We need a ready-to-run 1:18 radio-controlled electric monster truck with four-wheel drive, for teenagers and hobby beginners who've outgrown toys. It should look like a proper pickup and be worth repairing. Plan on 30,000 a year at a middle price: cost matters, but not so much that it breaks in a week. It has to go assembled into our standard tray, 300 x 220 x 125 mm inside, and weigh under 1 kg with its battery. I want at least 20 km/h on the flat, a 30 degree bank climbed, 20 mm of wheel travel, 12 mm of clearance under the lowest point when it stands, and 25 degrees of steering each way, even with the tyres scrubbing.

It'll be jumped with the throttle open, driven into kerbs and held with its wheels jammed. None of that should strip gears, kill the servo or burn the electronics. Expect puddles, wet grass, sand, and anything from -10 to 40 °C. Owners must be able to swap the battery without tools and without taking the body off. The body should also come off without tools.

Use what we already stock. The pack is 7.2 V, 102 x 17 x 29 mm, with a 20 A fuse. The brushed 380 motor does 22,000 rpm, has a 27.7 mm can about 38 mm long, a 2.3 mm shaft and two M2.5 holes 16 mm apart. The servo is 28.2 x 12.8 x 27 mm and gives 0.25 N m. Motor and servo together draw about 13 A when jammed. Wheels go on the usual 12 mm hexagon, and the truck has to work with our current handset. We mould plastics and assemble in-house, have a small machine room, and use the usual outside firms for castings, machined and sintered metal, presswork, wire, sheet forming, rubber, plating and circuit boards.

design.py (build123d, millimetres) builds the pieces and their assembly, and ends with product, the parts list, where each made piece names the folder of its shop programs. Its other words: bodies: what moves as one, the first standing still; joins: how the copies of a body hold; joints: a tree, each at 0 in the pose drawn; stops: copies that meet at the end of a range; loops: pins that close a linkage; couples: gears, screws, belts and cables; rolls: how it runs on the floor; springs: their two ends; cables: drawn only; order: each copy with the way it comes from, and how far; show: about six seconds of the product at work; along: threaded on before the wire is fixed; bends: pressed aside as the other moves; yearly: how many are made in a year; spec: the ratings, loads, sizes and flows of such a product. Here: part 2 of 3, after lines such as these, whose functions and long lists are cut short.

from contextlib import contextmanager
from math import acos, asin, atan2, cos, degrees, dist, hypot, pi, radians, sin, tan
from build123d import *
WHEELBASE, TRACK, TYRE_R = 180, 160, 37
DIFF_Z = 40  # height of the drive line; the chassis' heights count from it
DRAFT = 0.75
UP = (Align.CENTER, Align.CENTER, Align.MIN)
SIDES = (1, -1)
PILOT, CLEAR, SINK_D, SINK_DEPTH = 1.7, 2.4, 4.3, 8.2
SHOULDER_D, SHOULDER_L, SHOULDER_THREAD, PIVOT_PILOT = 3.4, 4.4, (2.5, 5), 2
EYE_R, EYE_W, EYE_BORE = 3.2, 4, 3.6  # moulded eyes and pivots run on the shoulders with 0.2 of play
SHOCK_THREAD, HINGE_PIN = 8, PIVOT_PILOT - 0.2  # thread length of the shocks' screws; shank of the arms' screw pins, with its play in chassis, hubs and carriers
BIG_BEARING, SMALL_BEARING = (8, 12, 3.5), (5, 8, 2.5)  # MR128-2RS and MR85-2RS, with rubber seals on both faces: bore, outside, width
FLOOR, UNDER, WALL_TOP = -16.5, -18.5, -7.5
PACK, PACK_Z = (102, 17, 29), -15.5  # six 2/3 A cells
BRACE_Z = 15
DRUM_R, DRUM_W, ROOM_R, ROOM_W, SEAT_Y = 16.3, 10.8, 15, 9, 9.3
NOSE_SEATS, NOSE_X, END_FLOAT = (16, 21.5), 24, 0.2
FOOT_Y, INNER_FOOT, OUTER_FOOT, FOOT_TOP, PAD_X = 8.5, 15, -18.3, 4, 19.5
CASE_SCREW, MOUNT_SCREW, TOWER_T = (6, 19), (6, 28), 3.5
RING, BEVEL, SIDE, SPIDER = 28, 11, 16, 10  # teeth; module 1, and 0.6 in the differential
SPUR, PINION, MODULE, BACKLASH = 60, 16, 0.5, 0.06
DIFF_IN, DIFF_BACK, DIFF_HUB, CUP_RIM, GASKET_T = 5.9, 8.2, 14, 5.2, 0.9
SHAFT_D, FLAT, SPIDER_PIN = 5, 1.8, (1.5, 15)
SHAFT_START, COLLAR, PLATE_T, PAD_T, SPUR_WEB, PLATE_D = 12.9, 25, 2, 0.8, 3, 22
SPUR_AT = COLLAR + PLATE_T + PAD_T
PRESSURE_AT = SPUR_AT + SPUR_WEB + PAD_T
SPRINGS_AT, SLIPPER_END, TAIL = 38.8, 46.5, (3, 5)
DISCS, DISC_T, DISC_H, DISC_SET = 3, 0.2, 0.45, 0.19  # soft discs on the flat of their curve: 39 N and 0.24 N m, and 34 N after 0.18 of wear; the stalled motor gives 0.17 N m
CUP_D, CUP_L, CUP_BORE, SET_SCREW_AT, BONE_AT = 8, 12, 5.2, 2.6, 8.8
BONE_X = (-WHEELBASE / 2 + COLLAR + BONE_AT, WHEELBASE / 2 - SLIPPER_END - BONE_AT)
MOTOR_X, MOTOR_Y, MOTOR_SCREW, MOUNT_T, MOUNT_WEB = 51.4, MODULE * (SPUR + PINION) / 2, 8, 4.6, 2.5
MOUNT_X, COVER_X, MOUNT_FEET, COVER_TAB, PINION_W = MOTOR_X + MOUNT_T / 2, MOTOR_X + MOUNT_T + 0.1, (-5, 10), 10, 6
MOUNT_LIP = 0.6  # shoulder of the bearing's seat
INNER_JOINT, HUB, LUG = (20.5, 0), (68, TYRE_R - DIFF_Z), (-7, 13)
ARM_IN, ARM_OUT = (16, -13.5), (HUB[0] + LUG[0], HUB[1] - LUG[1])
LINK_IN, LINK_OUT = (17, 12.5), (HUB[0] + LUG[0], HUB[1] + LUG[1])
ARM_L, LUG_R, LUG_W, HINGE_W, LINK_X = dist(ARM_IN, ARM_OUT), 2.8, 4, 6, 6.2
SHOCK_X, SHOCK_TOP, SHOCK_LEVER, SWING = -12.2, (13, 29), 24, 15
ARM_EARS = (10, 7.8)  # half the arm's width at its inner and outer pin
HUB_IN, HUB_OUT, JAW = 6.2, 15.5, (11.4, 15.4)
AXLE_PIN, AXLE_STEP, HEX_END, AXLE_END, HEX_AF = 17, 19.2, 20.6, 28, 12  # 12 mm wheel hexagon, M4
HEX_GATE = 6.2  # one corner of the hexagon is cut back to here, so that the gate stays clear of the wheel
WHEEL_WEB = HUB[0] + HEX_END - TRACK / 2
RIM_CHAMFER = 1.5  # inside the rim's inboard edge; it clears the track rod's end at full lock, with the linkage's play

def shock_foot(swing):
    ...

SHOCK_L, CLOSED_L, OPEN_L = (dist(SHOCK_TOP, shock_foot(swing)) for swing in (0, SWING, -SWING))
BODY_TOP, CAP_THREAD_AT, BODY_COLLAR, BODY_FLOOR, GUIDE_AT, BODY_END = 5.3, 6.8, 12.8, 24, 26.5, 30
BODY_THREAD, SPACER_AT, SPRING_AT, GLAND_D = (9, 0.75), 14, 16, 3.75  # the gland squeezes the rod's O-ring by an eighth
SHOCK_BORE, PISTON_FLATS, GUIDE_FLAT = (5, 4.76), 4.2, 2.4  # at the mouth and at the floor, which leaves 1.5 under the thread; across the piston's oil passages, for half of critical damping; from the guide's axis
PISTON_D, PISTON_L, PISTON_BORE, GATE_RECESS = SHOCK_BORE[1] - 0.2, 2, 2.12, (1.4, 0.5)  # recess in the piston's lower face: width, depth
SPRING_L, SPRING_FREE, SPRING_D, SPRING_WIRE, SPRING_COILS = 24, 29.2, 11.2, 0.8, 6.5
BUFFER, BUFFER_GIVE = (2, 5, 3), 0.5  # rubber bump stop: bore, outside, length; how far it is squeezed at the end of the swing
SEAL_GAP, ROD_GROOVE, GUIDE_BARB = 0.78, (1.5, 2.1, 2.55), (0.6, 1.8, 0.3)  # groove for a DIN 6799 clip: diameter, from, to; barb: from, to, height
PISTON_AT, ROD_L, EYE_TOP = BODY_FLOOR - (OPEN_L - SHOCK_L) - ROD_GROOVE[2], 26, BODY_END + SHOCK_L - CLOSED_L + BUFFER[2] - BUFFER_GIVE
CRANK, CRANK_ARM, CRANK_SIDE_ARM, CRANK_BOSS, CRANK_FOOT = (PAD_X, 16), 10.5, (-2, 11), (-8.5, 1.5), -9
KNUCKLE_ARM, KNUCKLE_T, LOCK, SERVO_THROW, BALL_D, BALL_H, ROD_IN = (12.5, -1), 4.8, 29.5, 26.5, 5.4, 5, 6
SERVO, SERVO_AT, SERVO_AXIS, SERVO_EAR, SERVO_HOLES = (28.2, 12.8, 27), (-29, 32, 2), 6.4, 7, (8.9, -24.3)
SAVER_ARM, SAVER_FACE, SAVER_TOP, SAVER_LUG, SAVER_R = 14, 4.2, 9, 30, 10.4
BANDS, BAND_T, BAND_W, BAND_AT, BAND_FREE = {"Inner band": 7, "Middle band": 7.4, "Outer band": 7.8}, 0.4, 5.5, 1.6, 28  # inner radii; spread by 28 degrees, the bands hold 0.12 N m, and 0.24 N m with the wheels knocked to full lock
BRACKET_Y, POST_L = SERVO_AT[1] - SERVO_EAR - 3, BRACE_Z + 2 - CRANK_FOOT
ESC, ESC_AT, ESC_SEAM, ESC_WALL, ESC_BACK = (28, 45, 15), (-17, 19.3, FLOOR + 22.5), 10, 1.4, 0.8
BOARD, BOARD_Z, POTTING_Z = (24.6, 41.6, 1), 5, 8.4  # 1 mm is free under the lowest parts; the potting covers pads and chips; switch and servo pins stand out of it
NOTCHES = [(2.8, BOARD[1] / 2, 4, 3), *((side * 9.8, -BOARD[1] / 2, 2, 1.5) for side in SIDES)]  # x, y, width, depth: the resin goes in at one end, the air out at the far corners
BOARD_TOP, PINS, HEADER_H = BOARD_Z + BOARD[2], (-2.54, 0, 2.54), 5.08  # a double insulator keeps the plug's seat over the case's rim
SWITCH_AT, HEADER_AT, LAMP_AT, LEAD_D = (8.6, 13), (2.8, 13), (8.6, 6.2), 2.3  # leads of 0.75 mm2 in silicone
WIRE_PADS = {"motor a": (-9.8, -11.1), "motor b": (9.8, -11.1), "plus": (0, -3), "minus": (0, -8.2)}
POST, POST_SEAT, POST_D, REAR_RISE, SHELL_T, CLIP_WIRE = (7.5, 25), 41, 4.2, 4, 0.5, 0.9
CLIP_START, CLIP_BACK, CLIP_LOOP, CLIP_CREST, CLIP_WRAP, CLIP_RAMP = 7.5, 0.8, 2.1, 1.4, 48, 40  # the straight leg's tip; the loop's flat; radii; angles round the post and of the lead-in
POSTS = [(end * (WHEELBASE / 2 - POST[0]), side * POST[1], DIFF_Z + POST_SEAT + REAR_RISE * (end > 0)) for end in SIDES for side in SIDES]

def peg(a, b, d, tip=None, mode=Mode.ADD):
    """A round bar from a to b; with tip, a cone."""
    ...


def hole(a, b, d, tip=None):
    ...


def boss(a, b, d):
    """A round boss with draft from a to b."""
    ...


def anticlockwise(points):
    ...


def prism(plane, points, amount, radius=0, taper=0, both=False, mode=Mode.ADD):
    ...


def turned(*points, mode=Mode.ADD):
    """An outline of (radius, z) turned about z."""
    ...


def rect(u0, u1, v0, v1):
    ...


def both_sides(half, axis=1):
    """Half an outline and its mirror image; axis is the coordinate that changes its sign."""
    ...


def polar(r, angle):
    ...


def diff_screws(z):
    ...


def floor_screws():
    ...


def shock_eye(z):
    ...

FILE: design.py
def make_piston():
    width, depth = GATE_RECESS
    with BuildPart() as piston:
        Cylinder(PISTON_D / 2, PISTON_L, align=UP)
        Box(SHOCK_BORE[0], PISTON_FLATS, PISTON_L, align=UP, mode=Mode.INTERSECT)  # oil passes the flats
        prism(Plane.XY.offset(PISTON_L), rect(0, PISTON_D, -width / 2, width / 2), -depth, mode=Mode.SUBTRACT)  # the gate lies in here, clear of the bore, the flats and the clip
        Hole(PISTON_BORE / 2)
    return piston.part

def make_shock_rod():
    d, z0, z1 = ROD_GROOVE
    with BuildPart() as rod:
        turned((0, -0.8), (1.7, -0.8), (1.7, 0), (1, 0), (1, z0), (d / 2, z0), (d / 2, z1), (1, z1), (1, ROD_L), (0, ROD_L))  # M2 at the tip
    return rod.part


def make_shock_end():
    seat = SPRING_AT + SPRING_L
    with BuildPart() as end:
        turned((0, EYE_TOP), (2.4, EYE_TOP), (2.4, seat - 1.4), (4.5, seat - 1.2), (4.6, seat), (5.8, seat + 0.03), (5.8, seat + 1.1), (2.2, seat + 1.8), (2.2, seat + 5), (1.8, seat + 7), (1.8, SHOCK_L - 2.2), (0, SHOCK_L - 2.2))
        shock_eye(SHOCK_L)
        hole((0, 0, EYE_TOP), (0, 0, EYE_TOP + 5.6), 2)  # M2
        hole((0, 0, EYE_TOP), (0, 0, EYE_TOP + 6.6), 1.6)
    return end.part


def make_preload_clip():
    """Snaps round the shock's body over the spring; clips are added or left out to set the ride height."""
    with BuildPart() as clip:
        add(make_ring(BODY_THREAD[0] + 0.25, 12, SPRING_AT - SPACER_AT))
        prism(Plane.XY, both_sides([(0, 3.9), (3, 3.9), (6, 4.8)]), SPRING_AT - SPACER_AT, mode=Mode.SUBTRACT)
    return clip.part


def make_spring():
    with BuildPart() as spring:
        Cylinder(SPRING_D / 2, SPRING_L, align=UP)
        Hole(SPRING_D / 2 - SPRING_WIRE)
    return spring.part


# Steering

def make_left_crank():
    low, high = CRANK_BOSS
    with BuildPart() as crank:
        peg((0, 0, CRANK_FOOT + 0.2), (0, 0, BRACE_Z - 0.2), 2 * EYE_R)
        prism(Plane.XZ, rect(0, CRANK_ARM, low + 0.3, high - 1), 1.8, both=True)
        peg((CRANK_ARM, 0, low), (CRANK_ARM, 0, high), 5)
        Hole(EYE_BORE / 2)
        hole((CRANK_ARM, 0, low), (CRANK_ARM, 0, low + 5.4), PIVOT_PILOT)
        hole((CRANK_ARM, 0, low), (CRANK_ARM, 0, high), PILOT)
    return crank.part


def make_right_crank():
    x, y = CRANK_SIDE_ARM  # square to the servo's link, for equal lock both ways
    with BuildPart() as crank:
        add(make_left_crank())
        prism(Plane.XZ, rect(x - 2.6, x + 2.6, BRACE_Z - 5.3, BRACE_Z - 0.3), -y - 2.4, taper=DRAFT)
        peg((x, y, BRACE_Z - 1), (x, y, BRACE_Z - 0.3), 3.6)
        Hole(EYE_BORE / 2)
        hole((x, y, BRACE_Z - 6), (x, y, BRACE_Z), PILOT)
    return crank.part


def make_pivot_ball():
    with BuildPart() as ball:
        Sphere(BALL_D / 2)
        Box(BALL_D + 1, BALL_D + 1, 4.2, mode=Mode.INTERSECT)
        Cylinder(1.7, BALL_H)
        Hole(1.15)
    return ball.part


def make_rod_end():
    with BuildPart() as end:
        Cylinder(3.9, 2.2)
        peg((0, 3.4, 0), (0, ROD_IN - 0.5, 0), 2, 4.2)
        peg((0, ROD_IN - 0.5, 0), (0, ROD_IN + 5, 0), 4.2)
        Sphere(BALL_D / 2 + 0.02, mode=Mode.SUBTRACT)
        for side in SIDES:  # lead-ins of the lips, which snap over the ball
            hole((0, 0, side * 0.8), (0, 0, side * 1.1), BALL_D - 0.4, BALL_D + 0.6)
        hole((0, ROD_IN - 0.7, 0), (0, ROD_IN + 5, 0), 1.6)
    return end.part


def make_servo_bracket():
    (rear, front), low = SERVO_HOLES, FLOOR - SERVO_AT[2]
    outline = [(front - 2.2, low), (rear + 2.2, low), (rear + 2.2, 4), (rear - 2.2, 4), (rear - 2.2, -SERVO[1] / 2 - 0.2), (front + 2.2, -SERVO[1] / 2 - 0.2), (front + 2.2, 4), (front - 2.2, 4)]
    with BuildPart() as bracket:  # x from the servo's axis, z up from it
        prism(Plane.XZ, outline, 3, both=True)
        prism(Plane.XZ, rect(front + 2.2, rear - 2.2, low + 2, -SERVO[1] / 2 - 2.2), 3, 1.5, both=True, mode=Mode.SUBTRACT)
        for x in SERVO_HOLES:
            hole((x, -3, 0), (x, 3, 0), PILOT)
            hole((x, 0, low), (x, 0, low + SINK_DEPTH), PILOT)
    return bracket.part


def servo_spline(grow, z0, z1, mode):
    """The servo's 4.8 mm spline of 21 teeth."""
    prism(Plane.XY.offset(z0), [polar(2.4 - 0.3 * (k % 2) + grow, k * 360 / 42) for k in range(42)], z1 - z0, mode=mode)


def saver_lug(r0, r1, z0, z1):
    """Stands between the ends of the spring bands."""
    prism(Plane.XY.offset(z0), both_sides([polar(r0, SAVER_LUG / 2), polar(r1, SAVER_LUG / 2)]), z1 - z0)


def make_saver_hub():
    with BuildPart() as hub:
        peg((0, 0, 0.3), (0, 0, BAND_AT - 0.1), 2 * SAVER_R - 3.2)
        boss((0, 0, BAND_AT - 0.1), (0, 0, SAVER_TOP), 7.4)
        saver_lug(3.2, SAVER_R - 1.7, BAND_AT - 0.1, BAND_AT + BAND_W / 2 - 0.1)
        for angle in (120, 240):  # ribs centre the bands and seat the arm
            prism(Plane.XY.offset(BAND_AT - 0.1).rotated((0, 0, angle)), rect(3, BANDS["Inner band"] - 0.15, -0.7, 0.7), BAND_W + 0.1, taper=DRAFT)
        servo_spline(0.02, 0.3, 3.2, Mode.SUBTRACT)
        Hole(1.1)
    return hub.part


def make_saver_arm():
    ceiling = BAND_AT + BAND_W + 0.1
    with BuildPart() as arm:
        with BuildSketch(Plane.XY.offset(SAVER_TOP - 0.1)):
            Circle(SAVER_R)
            Polygon((0, 5.5), (0, -5.5), (SAVER_ARM, -2.2), (SAVER_ARM, 2.2), align=None)
            with Locations((SAVER_ARM, 0)):
                Circle(2.5)
        extrude(amount=SAVER_FACE - SAVER_TOP + 0.1, taper=DRAFT)
        hole((0, 0, SAVER_FACE), (0, 0, ceiling), 2 * SAVER_R - 2.4)
        saver_lug(4.4, SAVER_R - 0.6, BAND_AT + BAND_W / 2 + 0.1, ceiling)
        Hole(3.75)
        with Locations((SAVER_ARM, 0)):
            Hole(PILOT / 2)
    return arm.part


def make_band(r):
    with BuildPart() as band:
        with BuildSketch(Plane.XZ):
            Polygon(*rect(r, r + BAND_T, 0, BAND_W), align=None)
        revolve(axis=Axis.Z, revolution_arc=360 - SAVER_LUG)
    return band.part


def make_saver_cap():
    with BuildPart() as cap:
        turned((1.1, 0), (6, 0), (6, 0.8), (5.4, 1.2), (1.1, 1.2))
    return cap.part


# Wheels

def make_hexagon():
    with BuildPart() as hexagon:
        with BuildSketch(Plane.XY.offset(HEX_END)):
            RegularPolygon(HEX_AF / 2, 6, major_radius=False)
            split(bisect_by=Plane.YZ.offset(HEX_GATE), keep=Keep.BOTTOM)
        extrude(amount=HUB_OUT + 0.5 - HEX_END, taper=DRAFT)
        peg((0, 0, HUB_OUT + END_FLOAT), (0, 0, HEX_END), 6.6)
        hole((0, 0, HUB_OUT), (0, 0, HEX_END), 4.1)
        hole((0, 0, HUB_OUT), (0, 0, AXLE_STEP), SHAFT_D + 0.1)
        prism(Plane.XY.offset(AXLE_PIN + 0.85), rect(-5.2, 5.2, -0.8, 0.8), -3, mode=Mode.SUBTRACT)
    return hexagon.part


def make_wheel():
    web = WHEEL_WEB
    with BuildPart() as wheel:
        turned((2.1, web), (17.6, web), (22.4, -2), (22.7, RIM_CHAMFER - 18.5), (22.7 + RIM_CHAMFER, -18.5), (26, -18.5), (26, -17), (24.3, -17), (24, -1.6), (20.2, 7), (20, 18), (18.4, 18), (18.2, web + 3.4), (15.5, web + 2),
               (13, web + 2), (12.6, web + 3), (11.4, web + 3), (11, web + 2), (7.8, web + 2), (7.4, web + 5), (5.8, web + 5), (5.6, web + 2), (2.1, web + 2))
        boss((0, 0, web), (0, 0, web - 4), 17)
        for angle in range(0, 360, 60):  # ribs behind the dish
            prism(Plane.XZ.rotated((0, 0, angle)), [(8, web), (8, web - 2.8), (19.2, web - 2.8), (17.8, web)], 0.6, both=True)
        with BuildSketch(Plane.XY.offset(web)):
            RegularPolygon(HEX_AF / 2 + 0.1, 6, major_radius=False)
        extrude(amount=-4, taper=-DRAFT, mode=Mode.SUBTRACT)
        hole((0, 0, 0), (0, 0, web), 4.2)
        with Locations((0, 0, web + 2)), PolarLocations(14.3, 18):  # ring of dummy bolts
            Cylinder(0.8, 0.8, align=UP)
    return wheel.part


def make_tyre():
    crown, blocks = TYRE_R - 1.2, 28  # carcass radius, tread blocks in a row
    rows = [(crown - z * z / 141, z, z * 0.81, twist) for z, twist in ((-13, 5), (-8.7, 160), (-4.4, 20), (0, 165), (4.4, 20), (8.7, 160), (13, 5))]  # radius, z, lean, twist
    rows = [(31.6, -17.7, -55, 180), *rows, (31.6, 17.7, 55, 180)]
    tread = [Rot(Z=k * 180 / blocks) * Pos(r, 0, z) * Rot(0, 90 - lean, 90 + twist) for k, (r, z, lean, twist) in enumerate(rows)]
    with BuildPart() as block:
        prism(Plane.XY.offset(-0.9), [(-3, -1.5), (0, -0.7), (2.4, -1.7), (2.9, 0.5), (0.3, 1.7), (-2.5, 0.9)], 2.05)
    with BuildPart() as tyre:
        with BuildSketch(Plane.XZ):
            with BuildLine():
                for wall in (0, 2):
                    ThreePointArc((crown - 1.6 - wall, -15 + wall / 3), (crown - wall, 0), (crown - 1.6 - wall, 15 - wall / 3))
                    for side, bead in ((1, 20.15), (-1, 24.35)):
                        ThreePointArc((crown - 1.6 - wall, side * (15 - wall / 3)), (32 - wall * 0.6, side * (17.8 - wall * 0.8)), (28.5, side * (19 - wall)))
                Polyline((28.5, 19), (20.15, 18), (20.2, 14.5), (22, 14.5), (23, 16.4), (28.5, 17))
                Polyline((28.5, -19), (26.2, -18.5), (26.2, -17), (24.4, -17), (24.35, -14), (26.5, -14), (28.5, -17))
            make_face()
        revolve(axis=Axis.Z)
        with PolarLocations(0, blocks), Locations(*tread):
            add(block.part)
    return tyre.part


# Controller

def esc_room(way, depth, mode):
    w, h = (size / 2 - ESC_WALL for size in ESC[:2])
    prism(Plane.XY.offset(ESC_SEAM), rect(-w, w, -h, h), way * (depth - ESC_WALL), 0.8, DRAFT, mode=mode)


def esc_half(way, depth):
    """One half of the case, from its seam."""
    prism(Plane.XY.offset(ESC_SEAM), rect(-ESC[0] / 2, ESC[0] / 2, -ESC[1] / 2, ESC[1] / 2), way * depth, 2, DRAFT)
    esc_room(way, depth, Mode.SUBTRACT)


def make_controller_case():
    with BuildPart() as case:
        esc_half(-1, ESC_SEAM - ESC_BACK)
        for x, y in rect(1.9 - ESC[0] / 2, ESC[0] / 2 - 1.9, 1.9 - ESC[1] / 2, ESC[1] / 2 - 1.9):  # posts under the board
            boss((x, y, ESC_BACK + 1), (x, y, BOARD_Z), 2.4)
        prism(Plane.XY.offset(ESC_BACK), rect(-ESC[0] / 2 + 0.3, ESC[0] / 2 - 0.3, 10, ESC[1] / 2 - 0.3), -ESC_BACK, 1.8)
    return case.part


def make_controller_lid():
    with BuildPart() as lid:
        esc_half(1, ESC[2] - ESC_SEAM)
        with BuildSketch(Plane.XY.offset(ESC_SEAM)):
            for spot, size in ((SWITCH_AT, (2.8, 5.4)), (HEADER_AT, (3, 8.3))):
                with Locations(spot):
                    Rectangle(*size)
            with Locations(LAMP_AT):
                Circle(1)
            with Locations(*WIRE_PADS.values()):
                Circle(LEAD_D / 2 + 0.15)
        extrude(amount=ESC[2], mode=Mode.SUBTRACT)
    return lid.part

def make_board():
    with BuildPart() as board:
        prism(Plane.XY, rect(-BOARD[0] / 2, BOARD[0] / 2, -BOARD[1] / 2, BOARD[1] / 2), BOARD[2], 1)
        with BuildSketch():
            for x, y, width, depth in NOTCHES:
                with Locations((x, y)):
                    SlotOverall(2 * depth, width, rotation=90)
        extrude(amount=BOARD[2], mode=Mode.SUBTRACT)
        for (x, y), d in ((SWITCH_AT, 0.8), (HEADER_AT, 1)):
            with Locations(*[(x, y + pin) for pin in PINS]):
                Hole(d / 2)
        with Locations(*WIRE_PADS.values()):
            Hole(0.8)
    return board.part


def make_potting():
    """Fed through the board's wide notch until it rises in both vents, then topped up; it seals the board, grips the leads and takes the bridge's heat to the walls."""
    with BuildPart() as potting:
        esc_room(-1, ESC_SEAM - ESC_BACK, Mode.ADD)
        split(bisect_by=Plane.XY.offset(POTTING_Z), keep=Keep.BOTTOM)
        add([make_controller_case(), Pos(0, 0, BOARD_Z) * make_board(), Pos(*SWITCH_AT, BOARD_TOP) * make_switch(), Pos(*HEADER_AT, BOARD_TOP) * make_servo_header()], mode=Mode.SUBTRACT)
    return potting.part


# Shell. Rows along x: heights of the side's crease, of the top's edge and of its crown
SHELL_ROWS = [(-132, 60, 68, 69.5), (-105, 68, 77.5, 79), (-60, 73, 82.5, 84), (0, 75.5, 85, 86.3), (60, 79.5, 89, 90), (130, 81, 90.5, 91.2)]
SHELL_PLAN = [(-117, 0), (-115, 26), (-105, 41), (-86, 50), (102, 50), (119, 42), (122, 26)]
SHELL_EDGE = [(-138, 53), (-118, 53), (-111, 63), (-102, 67.5), (-57, 73.5), (-50.5, 68), (-41, 33), (44, 33), (52, 61), (64, 71), (105, 74), (114, 69), (118, 57), (138, 57)]
SHELL_FOOT, EDGE_R = 26, 5.5
PLAN_LEVELS = [(SHELL_FOOT, 6.5, 4.2), (58.5, 6.5, 2.4), (61, 4.2, 2.2), (76, 0, 1.3), (95, -7, 0)]  # z, reach of the nose, spread all round
CAB_LEVELS = [(77, -66, -51, 41.5, 47.5, 0), (104, -37, -31.5, 32, 38, 35), (106.8, -31, -27, 30.3, 36.4, 60), (108, -21, -18, 26, 33, 85)]  # z, screen's middle and corner, half width, back, slope
BONNET_ROWS = [(-126, 23, 73.5), (-100, 26.5, 80.6), (-75, 30, 83.2), (-45, 34, 85)]  # x, half width, z
BULGE_ROWS = [(-116, 10, 76), (-100, 12.5, 84), (-80, 16.5, 90.3), (-55, 21, 94)]


def grown(points, amount):
    """An outline that runs anticlockwise, with each side moved outward by amount(its normal)."""
    out = []
    for a, b, c in zip(points[-1:] + points, points, points[1:] + points[:1]):
        m, n = (Vector(q[1] - p[1], p[0] - q[0]).normalized() for p, q in ((a, b), (b, c)))
        out.append(Vector(b) + m * amount(m) + (n - m * m.dot(n)) * ((amount(n) - amount(m) * m.dot(n)) / (1 - m.dot(n) ** 2)))
    return out


def emboss(plane, outlines, depth, slope, inset, mode=Mode.ADD):
    """Raised or sunk fields whose faces lie on the plane and whose flanks spread by slope; inset moves their skin inward."""
    way = 1 if mode == Mode.ADD else -1

    def spread(normal, h):
        lean = max(radians(slope), min(atan2(-way * plane.y_dir.Z * normal.Y, plane.z_dir.Z) + radians(12), radians(75)))  # every flank has draft
        return h * tan(lean) - way * inset * (1 - sin(lean)) / cos(lean)

    rim = lambda points, h: plane.offset(-inset - way * h) * Wire.make_polygon(grown(anticlockwise(points), lambda normal: spread(normal, h)))
    add([Solid.make_loft([rim(points, 0), rim(points, depth)], ruled=True) for points in outlines], mode=mode)


def flank(side, y, z, lean, *outlines):
    """A side plane through (y, z) that leans inward, and outlines of (x, z) laid on it."""
    plane = Plane((0, side * y, z), (-side, 0, 0), (0, side * cos(radians(lean)), sin(radians(lean))))
    return plane, [[(-side * x, (h - z) / cos(radians(lean))) for x, h in points] for points in outlines]


def across(*outlines):
    return [[(x, side * y) for x, y in points] for points in outlines for side in SIDES]


def plan_rim(z, reach, spread):
    return [spot + Vector(0, 0, z) for spot in grown(both_sides([(x - reach * (x < -100), y) for x, y in SHELL_PLAN]), lambda _: spread)]


def nose_facet(k, side, depth, *outlines):
    """The plane at a depth behind the nose's k-th facet, and outlines laid on it from its lower inner corner."""
    (a, b), (c, _) = ([Vector(p.X, side * p.Y, p.Z) for p in sorted((p for p in plan_rim(*level) if p.Y > -1), key=lambda p: p.X)[k:k + 2]] for level in PLAN_LEVELS[2:4])
    plane = Plane(a, (a - b) * side, (c - a).cross(b - a) * side)
    return plane.offset(-depth), [[(-side * u, v) for u, v in points] for points in outlines]


def cab(t):
    with BuildPart() as form:
        for levels in (CAB_LEVELS[:2], CAB_LEVELS[1:]):
            for z, nose, corner, wide, back, slope in levels:
                s, drop = polar(t, slope)
                with BuildSketch(Plane.XY.offset(z - drop)):
                    with BuildLine():
                        ThreePointArc((corner + s, wide - s), (nose + s, 0), (corner + s, s - wide))
                        Polyline((corner + s, wide - s), (back - s, wide - s), (back - s, s - wide), (corner + s, s - wide))
                    make_face()
                    fillet(vertices(), 4.5 - s)
            loft()
        glass = Pos(0, 0, -1.1) * form.part
        emboss(Plane((-46.5, 0, 83), (0, -1, 0), (-19, 0, 15)), [both_sides([(35.5, -9), (25, 17), (14, 10), (0, 7.5)], 0)], 15, 40, t, Mode.SUBTRACT)  # windscreen
        add(glass)
    return form.part


def shell_form(t):
    """The solid that the shell covers: its outside at t = 0, the forming tool at t = SHELL_T."""
    level, cabin = Plane.XY.offset, cab(t)
    with BuildPart() as form:
        for x, crease, edge, crown in SHELL_ROWS:
            with BuildSketch(Plane.YZ.offset(x)):
                with BuildLine():
                    Polyline((0, SHELL_FOOT), (46.5 - t, SHELL_FOOT), (44 - t, crease - t / 4))
                    RadiusArc((44 - t, crease - t / 4), (35, edge - t), t - 14)
                    mirror(about=Plane.YZ)
                    ThreePointArc((35, edge - t), (0, crown - t), (-35, edge - t))
                make_face()
        loft()
        for x, wide, z in BONNET_ROWS:
            with BuildSketch(Plane.YZ.offset(x)):
                with BuildLine():
                    Polyline((wide - t / 2, z - t), (wide + 6 - t / 2, z - 6 - t), (t / 2 - wide - 6, z - 6 - t), (t / 2 - wide, z - t))
                    ThreePointArc((wide - t / 2, z - t), (0, z + 1 - t), (t / 2 - wide, z - t))
                make_face()
        loft()
        for side in SIDES:
            emboss(*flank(side, 45.8, SHELL_FOOT, 3, [(9, 50), (9.8, 50), (7.3, 84), (6.5, 84)]), 1.5, 60, t, Mode.SUBTRACT)  # door seam
            emboss(*flank(side, 47.3, SHELL_FOOT, 3, [(-42, 20), (-45, 54), (8, 55), (26, 55), (36, 66), (52, 67), (45, 20)]), 2.5, 50, t)  # door crease
            emboss(*flank(side, 48.3, SHELL_FOOT, 3, [(-8, 20), (13, 49), (44, 52), (42, 20)]), 2.5, 50, t)  # sill scoop
            emboss(*flank(side, 49.3, SHELL_FOOT, 3, [(-125, 20), (-118, 62), (-103, 72), (-56, 78), (-46, 71), (-35, 20)], [(38, 20), (47.5, 63), (61, 75), (106, 78), (117, 73), (125, 20)]), 10, 15, t)  # flares
        rims = [Wire.make_polygon(plan_rim(z - t / 3, reach, spread - t)) for z, reach, spread in PLAN_LEVELS]
        add(Solid.make_loft([rim.fillet_2d(9 - t, [corner for corner in rim.vertices() if abs(corner.Y) > 1]) for rim in rims], ruled=True), mode=Mode.INTERSECT)
        add(cabin)
        for x, wide, z in BULGE_ROWS:  # bonnet bulge with a gutter along its middle
            with BuildSketch(Plane((x - t * (x > -60), 0, z), (0, 1, 0), (5, 0, 2))):
                Polygon(*both_sides([(wide + 6 - t, -15), (wide - t / 2, -1 - t), (5.5 + t / 4, -t), (3.5 + t / 4, -1.6 - t)], 0), align=None)
        loft()
        emboss(level(91), [rect(-57, -40, -18.5, 18.5)], 9, 28, t)  # cowl behind it
        emboss(level(109), [both_sides([(-19, 13), (-14, 20.5), (30, 22.5)])], 1.6, 55, t)  # roof panel
        emboss(level(110), across(rect(-12, 28, 4, 6)), 1.4, 45, t)  # roof ribs
        emboss(level(83), [rect(50, 114, -31, 31)], 12, 15, t, Mode.SUBTRACT)  # load bed
        emboss(level(88), [rect(113, 117.5, -11, 11)], 8, 30, t, Mode.SUBTRACT)
        emboss(level(84.2), [rect(47, 116, -7, 7)], 2.5, 45, t)
        emboss(level(85), [rect(x, x + 1.2, -4.5, 4.5) for x in range(52, 109, 4)], 1.2, 45, t)  # ribbed strip
        (rear, y, rear_z), (front, _, front_z) = POSTS[::2]
        emboss(level(rear_z + SHELL_T), across([(62, 34), (66, 19), (102, 19), (110, 34)]), 5, 35, t)  # wheel tubs, which lie on the rear posts
        for side in SIDES:
            seat = Vector(front, side * y, front_z + SHELL_T - t)  # for a front post and its clip
            peg(seat - (0, 0, 3), seat, 17 - t, 11 - t)
            emboss(level(front_z + SHELL_T), [rect(front - 10, front + CLIP_START + 2, side * (y - 3.3), side * (y + 7.5))], 8, 15, t, Mode.SUBTRACT)
            emboss(*flank(side, 40.6, 77, degrees(atan2(9.5, 27)), [(-38, 87.5), (4, 88.5), (8, 100), (-22, 100)], [(14, 90), (19, 90.5), (28.5, 95.5), (26.5, 99.5), (17, 99.5)]), 1.2, 60, t, Mode.SUBTRACT)  # windows
            emboss(*flank(side, 42.4, 82, 33, [(103, 83.5), (116, 83), (114.5, 87.5)]), 2.2, 50, t, Mode.SUBTRACT)  # tail lamp
            emboss(*nose_facet(0, side, 1, rect(-1, 21.5, 3, 10.5)), 1.3, 60, t, Mode.SUBTRACT)  # grille
            emboss(*nose_facet(1, side, 0.8, [(3.5, 1.5), (12.5, 1.5), (13, 6.5), (3.5, 8.5)]), 1.1, 55, t, Mode.SUBTRACT)  # headlamp
            emboss(*nose_facet(1, side, 0.3, rect(5, 11, 2.8, 3.8), rect(5, 10, 5.8, 6.8)), 0.7, 55, t)
        split(bisect_by=level(SHELL_FOOT + 1))
    return form.part


def make_shell():
    with BuildPart() as shell:
        add(shell_form(0))
        add(shell_form(SHELL_T), mode=Mode.SUBTRACT)
        with BuildSketch(Plane.XZ):
            with BuildLine():
                FilletPolyline(*SHELL_EDGE, radius=EDGE_R)
                Polyline(SHELL_EDGE[0], (SHELL_EDGE[0][0], 0), (SHELL_EDGE[-1][0], 0), SHELL_EDGE[-1])
            make_face()
        extrude(amount=60, both=True, mode=Mode.SUBTRACT)
        for x, y, z in POSTS:
            hole((x, y, z - 1), (x, y, z + 2), POST_D + 0.6)
    return shell.part


# The clip's wavy leg lies 0.2 tight round its post, between two crests that open 1.5 to let it by. Straight, bend, radius
CLIP_POCKET = (POST_D + CLIP_WIRE) / 2
CREST_X, CREST_Y = polar(CLIP_POCKET + CLIP_CREST, 90 - CLIP_WRAP)
CLIP_SLOPE = (CLIP_LOOP - CREST_Y + 0.2 + (CLIP_LOOP + CLIP_CREST) * cos(radians(CLIP_RAMP))) / sin(radians(CLIP_RAMP))
CLIP_LEG = CLIP_START + CLIP_BACK + CREST_X + (CLIP_LOOP + CLIP_CREST) * sin(radians(CLIP_RAMP)) + CLIP_SLOPE * cos(radians(CLIP_RAMP))
CLIP_PATH = [(CLIP_LEG, 180, CLIP_LOOP), (CLIP_BACK, CLIP_RAMP, CLIP_LOOP), (CLIP_SLOPE, -CLIP_RAMP - CLIP_WRAP, CLIP_CREST), (0, 2 * CLIP_WRAP, CLIP_POCKET), (0, -CLIP_WRAP - CLIP_RAMP, CLIP_CREST), (3, 0, 0)]


def make_body_clip():
    with BuildLine() as wire:
        at, way = Vector(CLIP_START, 0), Vector(-1, 0)
        for straight, bend, radius in CLIP_PATH:
            if straight:
                at = Line(at, at + way * straight) @ 1
            if bend:
                arc = JernArc(at, way, radius, -bend)
                at, way = arc @ 1, arc % 1
    with BuildPart() as clip:
        with BuildSketch(Plane.YZ.offset(CLIP_START)):
            Circle(CLIP_WIRE / 2)
        sweep(path=wire.wire())
    return clip.part


# Bought parts

def cross_recess(z, size):
    with Locations((0, 0, z)):
        Box(size, size / 4, size * 0.7, mode=Mode.SUBTRACT)
        Box(size / 4, size, size * 0.7, mode=Mode.SUBTRACT)


def make_pan_screw(d, length, head, high, point=0.25):
    with BuildPart() as screw:
        turned((0, high), (head / 3, high), (head / 2, high / 2), (head / 2, 0), (d / 2, 0), (d / 2, point - length), (max(d / 2 - point, 0.2), -length), (0, -length))
        cross_recess(high, d)
    return screw.part


def make_sunk_screw(d, length, head):
    with BuildPart() as screw:
        turned((0, 0), (head / 2, 0), (d / 2, (d - head) / 2), (d / 2, 0.3 - length), (d / 2 - 0.3, -length), (0, -length))
        cross_recess(0, d)
    return screw.part


def hex_socket(z, across, depth):
    with BuildSketch(Plane.XY.offset(z)) as socket:
        RegularPolygon(across / 2, 6, major_radius=False)
    extrude(socket.sketch, -depth, mode=Mode.SUBTRACT)


def make_shoulder_screw(shoulder, length, thread=SHOULDER_THREAD[1]):
    d, r, high = SHOULDER_THREAD[0], 0.8 * shoulder, 1.8
    with BuildPart() as screw:
        turned((0, high), (r - 0.5, high), (r, high - 0.5), (r, 0), (shoulder / 2, 0), (shoulder / 2, -length), (d / 2, -length), (d / 2, -length - thread), (0, -length - thread))
        hex_socket(high, 2, 1.3)
    return screw.part


def make_screw_pin(length):
    """A hinge pin with a short thread under its head."""
    r = HINGE_PIN / 2
    with BuildPart() as pin:
        turned((0, 1.6), (1.5, 1.6), (1.9, 1.2), (1.9, 0), (1.25, 0), (1.25, -3.4), (r, -3.6), (r, 0.3 - length), (r - 0.3, -length), (0, -length))
        hex_socket(1.6, 1.5, 1.2)
    return pin.part


def make_motor_screw():
    with BuildPart() as screw:
        turned((0, 2.5), (2.05, 2.5), (2.25, 2.25), (2.25, 0), (1.25, 0), (1.25, -4.7), (0.95, -5), (0, -5))
        hex_socket(2.5, 2, 1.1)
    return screw.part


def make_pin(d, length):
    with BuildPart() as pin:
        Cylinder(d / 2, length, align=UP)
        chamfer(pin.edges().filter_by(GeomType.CIRCLE), d / 10)
    return pin.part


def make_set_screw():
    with BuildPart() as screw:
        turned((0, 0), (1.25, 0), (1.25, -2.7), (0.95, -3), (0, -3))
        hex_socket(0, 1.3, 1.2)
    return screw.part


def make_ring(bore, outside, width):
    with BuildPart() as ring:
        Cylinder(outside / 2, width, align=UP)
        Hole(bore / 2)
    return ring.part


def make_race(bearing, outer):
    bore, outside, width = bearing
    middle = bore + 0.42 * (outside - bore)
    return make_ring(middle + 0.06, outside, width) if outer else make_ring(bore, middle, width)


def make_nut(flange):
    with BuildPart() as nut:
        with BuildSketch():
            RegularPolygon(3.5, 6, major_radius=False)
        extrude(amount=4.6 if flange else 3.2)
        turned((0, 0), (5, 0), (5, 0.8), (3.4, 1.5), (0, 1.5)) if flange else peg((0, 0, 3.2), (0, 0, 5), 6.6, 5.6)
        Hole(2)
    return nut.part


def make_disc_spring():
    with BuildPart() as disc:
        turned((4, 0), (4, DISC_T), (2.1, DISC_H), (2.1, DISC_H - DISC_T))
    return disc.part


def make_o_ring(bore, cord):
    with BuildPart() as ring:
        Torus((bore + cord) / 2, cord / 2)
    return ring.part


def make_e_clip():
    with BuildPart() as clip:
        add(make_ring(ROD_GROOVE[0], 4, 0.4))
        prism(Plane.XY, both_sides([(0, 0.64), (0.8, 0.64), (2, 1)]), 0.4, mode=Mode.SUBTRACT)
    return clip.part


def make_motor():
    with BuildPart() as motor:
        peg((0, 0, 0), (0, 0, -32.3), 27.7)
        fillet(motor.faces().sort_by(Axis.Z)[-1].edges(), 0.9)
        peg((0, 0, -32.3), (0, 0, -37.8), 26.7)
        peg((0, 0, 2), (0, 0, -40.3), 10)
        hole((0, 0, 2), (0, 0, -3), 2.34)
        for side in SIDES:
            prism(Plane.XY.offset(-37.8), rect(side * 9, side * 9.4, -1.4, 1.4), -5)  # terminals
            hole((0, side * MOTOR_SCREW, 0), (0, side * MOTOR_SCREW, -3.2), 2.5)
            prism(Plane.XZ.offset(side * 11.8), rect(-6, 6, -27, -23.5), side * 3, 1.5, mode=Mode.SUBTRACT)  # cooling slots
            hole((0, side * 12.5, -7), (0, side * 14, -7), 2.5)
    return motor.part


def make_motor_shaft():
    with BuildPart() as shaft:
        peg((0, 0, -2.9), (0, 0, 12), 2.3)
        chamfer(shaft.edges().group_by(Axis.Z)[-1], 0.2)
    return shaft.part


def make_servo():
    length, wide, high = SERVO
    with BuildPart() as servo:
        prism(Plane.XY, rect(SERVO_AXIS - length, SERVO_AXIS, -wide / 2, wide / 2), -high, 1)
        prism(Plane.XY.offset(-SERVO_EAR), rect(SERVO_HOLES[1] - 2.2, SERVO_HOLES[0] + 2.2, -wide / 2, wide / 2), 2, 1)
        for x in SERVO_HOLES:
            hole((x, 0, -SERVO_EAR), (x, 0, 0), CLEAR)
        hole((0, 0, 0), (0, 0, -3), 4.9)
    return servo.part


def make_servo_output():
    with BuildPart() as output:
        peg((0, 0, -2.95), (0, 0, 0.2), 4.8)
        servo_spline(0, 0.2, 3.2, Mode.ADD)
        hole((0, 0, 3.2), (0, 0, -1), 2)
    return output.part


def make_pack():
    length, d, high = PACK
    with BuildPart() as pack:
        with BuildSketch():
            with GridLocations(d, 0, 6, 1):
                Circle(d / 2)
            Rectangle(length - d, d - 3)
        extrude(amount=high)
    return pack.part


def make_plug():
    with BuildPart() as plug:
        for side in SIDES:
            peg((0, side * 3, 3.6), (24, side * 3, 3.6), 7.2)
    return plug.part


def square_pins(z0, z1, side, mode=Mode.ADD):
    with Locations(*[(0, y, z0) for y in PINS]):
        Box(side, side, z1 - z0, align=UP, mode=mode)


def make_switch():
    with BuildPart() as body:
        prism(Plane.XY, rect(-2.5, 2.5, -5, 5), 7)
        prism(Plane.XY.offset(7), rect(-1.1, 1.1, -2.1, 2.1), -1.2, mode=Mode.SUBTRACT)
        square_pins(-3, 0, 0.5)
    return body.part


def make_switch_lever():
    with BuildPart() as lever:
        prism(Plane.XY.offset(5.85), rect(-1, 1, 0, 2), 5.65)
    return lever.part


def make_servo_header():
    with BuildPart() as header:
        Box(2.54, 7.62, HEADER_H, align=UP)
        square_pins(-3, HEADER_H + 6, 0.64)
    return header.part


def make_servo_plug():
    with BuildPart() as plug:
        Box(2.6, 7.9, 14, align=UP)
        square_pins(0, 7, 0.64, Mode.SUBTRACT)
    return plug.part


def make_receptacle():
    """Pushes onto a 2.8 mm tab that stands along z; the lead leaves along -y."""
    with BuildPart() as flag:
        prism(Plane.XY, rect(-1.3, 1.3, -2.3, 2.3), 6.5, 0.6)
        peg((0, 2, 4.8), (0, -7, 4.8), 3.2)
        prism(Plane.XY, rect(-0.2, 0.2, -1.4, 1.4), 5, mode=Mode.SUBTRACT)
    return flag.part


# Assembly: each copy is placed once, in the order in which it goes in

X, Y, Z = Vector(1, 0, 0), Vector(0, 1, 0), Vector(0, 0, 1)
CHASSIS = Pos(0, 0, DIFF_Z)
places, bodies, steps = {}, {"frame": []}, [[]]
joins, joints, loops, couples, stops, springs, bends, wheels, clips, cables = ([] for _ in range(10))


def aim(origin, z, x=None):
    return Plane(origin=origin, x_dir=x, z_dir=z).location


def point(frame, *spot):
    return (frame * Pos(*spot)).position


def heading(frame, way):
    return point(frame, way) - frame.position


def put(piece, place, body="frame", way=Z, travel=30, **how):
    """Places a copy; way is where it comes from, in its own coordinates. Without a way it goes in with the copy before."""
    places.setdefault(piece, []).append(place)
    name = f"{piece}-{len(places[piece])}"
    bodies.setdefault(body, []).append(name)
    if way is None:
        steps[-1][-1]["put"].append(name)
    else:
        steps[-1].append({"put": [name], **(how if "path" in how else {"from": heading(place, way), "travel": travel, **how})} if steps[-1] else {"put": [name]})
    return name


@contextmanager
def group(name, way, travel=50, **how):
    steps.append([])
    yield
    inner = steps.pop()
    steps[-1] += [{"group": name, "steps": inner}, {"put": ["@" + name], **(how or {"from": way, "travel": travel} if steps[-1] else {})}]


def joint(name, on, at, axis, kind="hinge", **more):
    joints.append({"name": name, "type": kind, "on": on, "moves": name, "at": at, "axis": axis, **more})


def bearing(size, place, housing, shaft, way=Z):
    put(f"{size} bearing outer", place, housing, way, 20)
    put(f"{size} bearing inner", place, shaft, None)


def universal(name, centre, fork, fork_body, shaft, shaft_place, shaft_body):
    """Block and pins between a steel fork, whose pin stands upright, and a nylon shaft."""
    put("Joint block", centre, name, heading(centre.inverse() * fork, -Z), 10)
    barrel = put("Barrel pin", centre, name, travel=10)
    put(shaft, shaft_place, shaft_body, travel=10)
    joins.append([put("Joint pin", centre * aim(-X * 4, X), name, -Z, 10), barrel, "press"])
    joint(name, fork_body, centre.position, Z)


def shaft_places(end, side):
    """Both halves of a wheel's driveshaft, and the line between its joints."""
    inner, outer = (point(end, 0, side * y, z) for y, z in (INNER_JOINT, HUB))
    return aim(inner, outer - inner, X), aim(outer, inner - outer, X), (outer - inner).normalized()


def diff_side(end, side, diff, name):
    """Bearing, stub with its joint, and side gear, on the cup or on the ring gear."""
    axis, stub = end * aim((0, 0, 0), Y * side, Z), name + " stub"
    bearing("Big", axis * Pos(0, 0, SEAT_Y), "frame", diff)
    fork, (place, _, run) = axis * aim(Z * INNER_JOINT[0], -Z, X), shaft_places(end, side)
    with group(stub, heading(axis, Z)):
        put("Stub", fork, stub)
        universal(name + " inner joint", Pos(fork.position), fork, stub, "Outer shaft", place, name + " outer shaft")
    gear = put("Side gear", axis, stub, -Z, 20)
    put("Side gear screw", axis * aim(Z * 2.6, -Z), stub)
    joint(stub, diff, end.position, heading(axis, Z))
    joint(name + " outer shaft", name + " inner joint", fork.position, X)
    joint(name + " inner shaft", name + " outer shaft", fork.position, run, "slide", range=[-2, 2])  # the linkage, not a stop, keeps the splines 14 deep
    return gear


def differential(end, name, corners):
    diff, axis = name + " diff", end * aim((0, 0, 0), -Y, X)
    put("Diff cup", axis, diff)
    first, spiders = diff_side(end, 1, diff, corners[1]), []
    with group(name + " spiders", heading(axis, Z)):
        put("Spider pin", axis, diff)
        put("Spider pin", axis * aim((0, 0, 0), -Z, Y), diff, -Z)
        for k in range(4):
            place, body = axis * Rot(Z=90 * k) * aim((0, 0, 0), X, Y), f"{name} spider {k + 1}"
            spiders.append(put("Spider gear", place, body))
            joint(body, diff, end.position, heading(place, Z))
            couples.append({"follows": body, "drive": corners[1] + " stub", "ratio": -SIDE / SPIDER, "between": [spiders[-1], first]})
    put("Gasket", axis * Pos(0, 0, (CUP_RIM + DIFF_IN - GASKET_T) / 2), diff)
    with group(name + " ring", heading(axis, Z)):
        ring = put("Ring gear", axis, diff)
        second = diff_side(end, -1, diff, corners[-1])
    for spot in diff_screws(DIFF_BACK):
        put("Diff screw", axis * Pos(spot), diff, travel=10)
    joint(diff, "frame", end.position, Y)
    couples.append({"follows": corners[-1] + " stub", "drive": name + " spider 1", "ratio": -SPIDER / SIDE, "between": [second, spiders[0]]})
    return ring

def slipper(axis):
    put("Slipper plate", axis * Pos(0, 0, COLLAR), "shaft")
    put("Slipper pad", axis * Pos(0, 0, SPUR_AT - PAD_T), "shaft")
    put("Spur", axis * Pos(0, 0, SPUR_AT) * Rot(Z=180), "shaft")
    put("Slipper pad", axis * Pos(0, 0, PRESSURE_AT - PAD_T), "shaft")
    put("Pressure plate", axis * Pos(0, 0, PRESSURE_AT), "shaft")
    bearing("Big", CHASSIS * aim(X * (MOTOR_X + MOUNT_LIP), X), "frame", "shaft", -Z)
    put("Motor mount", CHASSIS * aim(X * MOTOR_X, X, Y), way=-Z)
    for k in range(DISCS):  # back to back
        middle = axis * Pos(0, 0, SPRINGS_AT + (k + 0.5) * (DISC_H - DISC_SET))
        put("Disc spring", middle * Rot(X=180 * k) * Pos(0, 0, -DISC_H / 2), "shaft", Z * (-1) ** k)
    put("Slipper nut", axis * Pos(0, 0, SPRINGS_AT + DISCS * (DISC_H - DISC_SET)), "shaft")


def gearbox(end, name, corners):
    axis, rear = end * aim((0, 0, 0), X, Y), name == "rear"
    put("Gearbox inner", end)
    for x, way in zip(NOSE_SEATS, (-Z, Z)):
        bearing("Small", axis * Pos(0, 0, x), "frame", "shaft", way)
    put("Slipper shaft" if rear else "Input shaft", axis, "shaft")
    pinion = put("Bevel pinion", axis, "shaft", -Z)
    put("Pinion screw", axis * aim(Z * 11.41, -Z), "shaft")
    if rear:
        slipper(axis)
    cup = axis * Pos(0, 0, SLIPPER_END if rear else COLLAR)
    put("Drive cup", cup, "shaft")
    put("Set screw", cup * aim((4.1, 0, SET_SCREW_AT), X), "shaft", travel=5)
    with group(name + " differential", heading(end, -X)):
        ring = differential(end, name, corners)
    couples.append({"follows": name + " diff", "drive": "shaft", "ratio": BEVEL / RING, "between": [ring, pinion]})
    put("Gearbox outer", end, way=-X)
    for side in SIDES:
        put("Long screw", end * aim((-TOWER_T, side * CASE_SCREW[0], CASE_SCREW[1]), -X))
        inner, outer = (Vector(LINK_X, side * y, z) for y, z in (LINK_IN, LINK_OUT))
        put("Camber link", end * along(inner, outer), corners[side] + " link", Z * side, 30)
        put("Shoulder screw", end * aim(inner + X * SHOULDER_L / 2, X), travel=10)
        joint(corners[side] + " link", "frame", point(end, inner), X)


def along(a, b, x=X):
    """A frame at a whose y points to b."""
    return aim(a, x.cross(b - a), x)


def shock(end, side, name):
    top, foot = (Vector(SHOCK_X, side * y, z) for y, z in (SHOCK_TOP, shock_foot(0)))
    axis, body, rod = end * aim(top, foot - top, X), name + " shock", name + " rod"
    with group(body, heading(end, -X)):
        tube = put("Shock body", axis, body)
        put("Rod seal", axis * Pos(0, 0, GUIDE_AT - 0.55), body)
        guide = put("Rod guide", axis * Pos(0, 0, GUIDE_AT), body)
        with group(rod, heading(axis, -Z)):
            stem = put("Shock rod", axis * Pos(0, 0, PISTON_AT), rod)
            put("Piston", axis * Pos(0, 0, PISTON_AT), rod)
            clip = put("E-clip", axis * Pos(0, 0, PISTON_AT + ROD_GROOVE[2] - 0.4), rod, -X, 8)
        put("Cap seal", axis * Pos(0, 0, BODY_TOP + SEAL_GAP / 2), body, -Z)
        put("Shock cap", axis, body, -Z)
        put("Preload clip", axis * Pos(0, 0, SPACER_AT) * Rot(Z=90), body)
        spring = put("Spring", axis * Pos(0, 0, SPRING_AT), body, travel=40)
        buffer = put("Bump stop", axis * Pos(0, 0, EYE_TOP - BUFFER[2]), rod)
        put("Shock end", axis, rod)
    put("Shock screw", end * aim(top - X * SHOULDER_L / 2, -X))
    put("Shock screw", end * aim(foot - X * SHOULDER_L / 2, -X), name + " arm")
    joins.extend([[guide, tube, "snap"], [clip, stem, "snap"]])
    bends.append([buffer, guide])
    joint(body, "frame", axis.position, X)
    joint(rod, body, axis.position, heading(axis, Z), "slide", range=[CLOSED_L - SHOCK_L, OPEN_L - SHOCK_L])
    loops.append({"between": [rod, name + " arm"], "at": point(end, foot), "axis": X})
    stops.extend([{"joint": rod, "at": CLOSED_L - SHOCK_L, "between": [buffer, guide]}, {"joint": rod, "at": OPEN_L - SHOCK_L, "between": [clip, tube]}])
    springs.append({"copy": spring, "from": [body, point(axis, Z * SPRING_AT)], "to": [rod, point(axis, Z * (SPRING_AT + SPRING_L))]})


def hub_place(end, side):
    return end * Pos(0, side * HUB[0], HUB[1]) * Rot(X=90 - 90 * side)


def corner(end, side, name, steered):
    arm, hub, wheel, place = name + " arm", name + " hub", name + " wheel", hub_place(end, side)
    inner, outer, upper = (Vector(0, side * y, z) for y, z in (ARM_IN, ARM_OUT, LINK_OUT))
    put("Arm", end * along(inner, outer), arm, Y)
    put("Inner pin", end * aim(inner - X * ARM_EARS[0], -X), arm)
    holder, axle, (_, shaft, run) = name + " knuckle" if steered else hub, place * aim((0, 0, 0), Y, Z), shaft_places(end, side)
    with group(hub, run):
        put("Knuckle" if steered else "Rear hub", place, holder)
        bearing("Big", axle * Pos(0, 0, HUB_IN), holder, wheel, -Z)
        bearing("Small", axle * Pos(0, 0, HUB_OUT - SMALL_BEARING[2]), holder, wheel)
        with group(name + " axle", heading(axle, -Z)):
            put("Axle", axle, wheel)
            universal(name + " outer joint", Pos(axle.position), axle, wheel, "Inner shaft", shaft, name + " inner shaft")
        put("Axle pin", axle * aim((-5, 0, AXLE_PIN), X), wheel)
        put("Hexagon", axle, wheel)
        if steered:
            put("Carrier", place, hub, -Y, 50)
            for way in SIDES:
                put("Shoulder screw", place * aim(Z * way * (JAW[0] - 0.2 + SHOULDER_L), Z * way), holder)
            joint(holder, hub, place.position, Z)
    put("Outer pin", end * aim(outer - X * ARM_EARS[1], -X), arm)
    put("Shoulder screw", end * aim(upper + X * (LINK_X + SHOULDER_L / 2), X), hub, travel=10)
    joint(arm, "frame", point(end, inner), heading(end, X * side), range=[-SWING, SWING], holds_by="load", lifted=True)
    joint(hub, arm, point(end, outer), X)
    joint(wheel, holder, place.position, Y)
    loops.append({"between": [name + " link", hub], "at": point(end, upper + X * LINK_X), "axis": X})
    loops.extend({"between": [name + " inner shaft", name + " outer joint"], "at": place.position + X * ear * 3.2, "axis": X} for ear in SIDES)
    shock(end, side, name)


def ball_link(name, rod, first, second, on, to, tilt, lean):
    """Two rod ends on a rod; first and second are the balls' places, with z toward their screws' heads."""
    a, b = first.position, second.position
    run = (b - a).normalized()
    with group(name, None, path=[run * 1.5 + Vector(-1, 0, 0.2), Z * 30]):
        put(rod, aim(a + run * ROD_IN, run), name)
        for ball, toward, body in ((first, run, on), (second, -run, to)):
            with group(f"{name} end on {body}", -toward, 10):
                eye = along(ball.position, ball.position + toward, toward.cross(heading(ball, Z)).normalized())
                put("Rod end", eye, name)
                put("Pivot ball", ball, body, heading(ball.inverse() * eye, Z), 8)
    for ball, body in ((first, on), (second, to)):
        put("Long screw", ball * Pos(0, 0, BALL_H / 2), body, travel=10)
    joint(name, on, a, run, "ball", range={"tilt": [-tilt, tilt], "lean": [-lean, lean], "turn": [-10, 10]})  # about its screw an eye turns freely; the range is what the linkage uses
    loops.append({"between": [name, to], "at": b, "type": "ball"})


def cable(d, colour, *spots):
    spots = [Vector(spot) for spot in spots]
    ways = [(b - a).normalized() for a, b in zip(spots[:1] + spots, spots[1:] + spots[-1:])]
    cables.append({"d": d, "finish": f"{colour} plastic", "through": [["frame", *pair] for pair in zip(spots, ways)]})


def lead(pad):
    """From a pad of the board out through the lid."""
    return [point(CONTROLLER, *WIRE_PADS[pad], z) for z in (BOARD_TOP, ESC[2] - 3, ESC[2] + 0.5)]


def crank_place(side):
    return FRONT * Pos(CRANK[0], side * CRANK[1])


FRONT, REAR = CHASSIS * Pos(-WHEELBASE / 2, 0), CHASSIS * Pos(WHEELBASE / 2, 0) * Rot(Z=180)
ENDS = [(FRONT, "front", {1: "front right", -1: "front left"}), (REAR, "rear", {1: "rear left", -1: "rear right"})]
CRANKS = {1: "right crank", -1: "left crank"}
MOTOR, SERVO_PLACE = CHASSIS * aim((MOTOR_X, MOTOR_Y, 0), X, Y), CHASSIS * aim(SERVO_AT, Y, X)
CONTROLLER, SAVER = CHASSIS * aim(ESC_AT, X, Y), CHASSIS * aim(SERVO_AT, Y, Z)
TRACK_BALLS = [(crank_place(side) * Pos(CRANK_ARM, 0, CRANK_BOSS[1] + BALL_H / 2), Pos(point(hub_place(FRONT, side), *KNUCKLE_ARM) + Z * (KNUCKLE_T + BALL_H) / 2)) for side in SIDES]
SERVO_BALLS = (SAVER * aim((SAVER_ARM, 0, SAVER_FACE - BALL_H / 2), -Z), crank_place(1) * Pos(*CRANK_SIDE_ARM, BRACE_Z - 0.3 + BALL_H / 2))

put("Chassis", CHASSIS)
with group("cranks", None, path=[Z * 12, X * -0.6, Z * 40]):
    drag = Vector(CRANK_ARM, 0, CRANK_BOSS[0] - SHOULDER_L / 2)
    put("Drag link", along(point(crank_place(-1), drag), point(crank_place(1), drag), Z), "drag link")
    for side, name in CRANKS.items():
        put(name.capitalize(), crank_place(side), name)
        put("Shoulder screw", crank_place(side) * aim(drag - Z * SHOULDER_L / 2, -Z), name)
        joint(name, "frame", crank_place(side).position, Z)
joint("drag link", "right crank", point(crank_place(1), drag), Z)
loops.append({"between": ["drag link", "left crank"], "at": point(crank_place(-1), drag), "axis": Z})
with group("front gearbox", Z, 60):
    gearbox(*ENDS[0])
with group("centre shaft", X, 15):
    bone = put("Centre shaft", CHASSIS * aim(X * BONE_X[0], X, Y), "shaft")
    for x in BONE_X:
        joins.append([put("Drive pin", CHASSIS * aim((x, 0, -4), Z), "shaft"), bone, "press"])
with group("rear gearbox", None, path=[X * 6, Z * 60]):
    gearbox(*ENDS[1])
    with group("motor", -X):
        put("Motor", MOTOR)
        put("Motor shaft", MOTOR, "motor", None)
        joins.append([put("Pinion", MOTOR * Pos(0, 0, 11.9 - PINION_W) * Rot(Z=180 / PINION), "motor"), "Motor shaft-1", "press"])
    for side in SIDES:
        put("Motor screw", MOTOR * Pos(0, side * MOTOR_SCREW, MOUNT_WEB), travel=20)
joint("shaft", "frame", CHASSIS.position, X)
for x, y in floor_screws()[:-2]:
    if abs(x) < WHEELBASE / 2:
        put("Sunk screw", CHASSIS * aim((x, y, UNDER), -Z))
for y in MOUNT_FEET:
    put("Mount screw", CHASSIS * aim((MOUNT_X, y, UNDER), -Z))
joint("motor", "frame", MOTOR.position, X)
couples.append({"follows": "shaft", "drive": "motor", "ratio": -PINION / SPUR, "between": ["Spur-1", "Pinion-1"]})
put("Gear cover", CHASSIS, travel=50)
for screw, x, y in (("Brace screw", MOUNT_X, COVER_TAB), ("Short screw", WHEELBASE / 2 - PAD_X, 0)):
    put(screw, CHASSIS * Pos(x, y, BRACE_Z + 2))
for end, name, corners in ENDS:
    for side in SIDES:
        corner(end, side, corners[side], end is FRONT)
for side, balls in zip(SIDES, TRACK_BALLS):
    name = ENDS[0][2][side]
    ball_link(name + " track rod", "Track rod", *balls, CRANKS[side], name + " knuckle", 25, 38)
with group("servo", Z):
    put("Servo", SERVO_PLACE)
    put("Servo output", SAVER, "steering", None)
    put("Servo bracket", CHASSIS * Pos(SERVO_AT[0], BRACKET_Y, SERVO_AT[2]), way=-Y)
    for x in SERVO_HOLES:
        put("Short screw", SERVO_PLACE * Pos(x, 0, 2 - SERVO_EAR))
    put("Saver hub", SAVER, "steering")
    for name in BANDS:
        put(name, SAVER * Pos(0, 0, BAND_AT) * Rot(Z=SAVER_LUG / 2), "steering")
    put("Saver arm", SAVER, "steering")
    put("Saver cap", SAVER * Pos(0, 0, SAVER_TOP), "steering")
    put("Saver screw", SAVER * Pos(0, 0, SAVER_TOP + 1.2), "steering")
joint("steering", "frame", SAVER.position, Y, range=[-SERVO_THROW, SERVO_THROW])  # the end points of the servo's signal
for x, y in floor_screws()[-2:]:
    put("Sunk screw", CHASSIS * aim((x, y, UNDER), -Z))
ball_link("servo link", "Servo rod", *SERVO_BALLS, "steering", "right crank", 32, 15)
put("Top brace", CHASSIS * Pos(0, 0, BRACE_Z))
for screw, x in (("Short screw", PAD_X - WHEELBASE / 2), ("Brace screw", MOUNT_X)):
    put(screw, CHASSIS * Pos(x, 0, BRACE_Z + 2))
for side in SIDES:
    put("Crank post", crank_place(side) * Pos(0, 0, BRACE_Z + 2), travel=35)
with group("controller", Z):
    put("Controller case", CONTROLLER)
    with group("board", X):
        put("Board", CONTROLLER * Pos(0, 0, BOARD_Z))
        switch, header = (CONTROLLER * Pos(*spot, BOARD_TOP) for spot in (SWITCH_AT, HEADER_AT))
        put("Switch", switch)
        put("Switch lever", switch, "switch", None)
        put("Servo header", header)
    put("Potting", CONTROLLER, in_place="poured")
    put("Controller lid", CONTROLLER)
for side in SIDES:
    joins.append([put("Receptacle", MOTOR * aim((side * 9.2, 0, -38.3), -Z, -X), path=[X * -5, Z * 40]), "Motor-1", "clamp"])
joins.append([put("Servo plug", header * Pos(0, 0, HEADER_H), path=[X * 8, Z * 30]), "Servo header-1", "press"])
joins += [["Switch-1", "Board-1", "solder"], ["Servo header-1", "Board-1", "solder"], ["Potting-1", "Controller case-1", "glue"], ["Potting-1", "Board-1", "glue"],
          ["Controller lid-1", "Controller case-1", "glue"], ["Controller case-1", "Chassis-1", "glue"]]
joint("switch", "frame", switch.position, Z, "slide", range=[-2, 0])
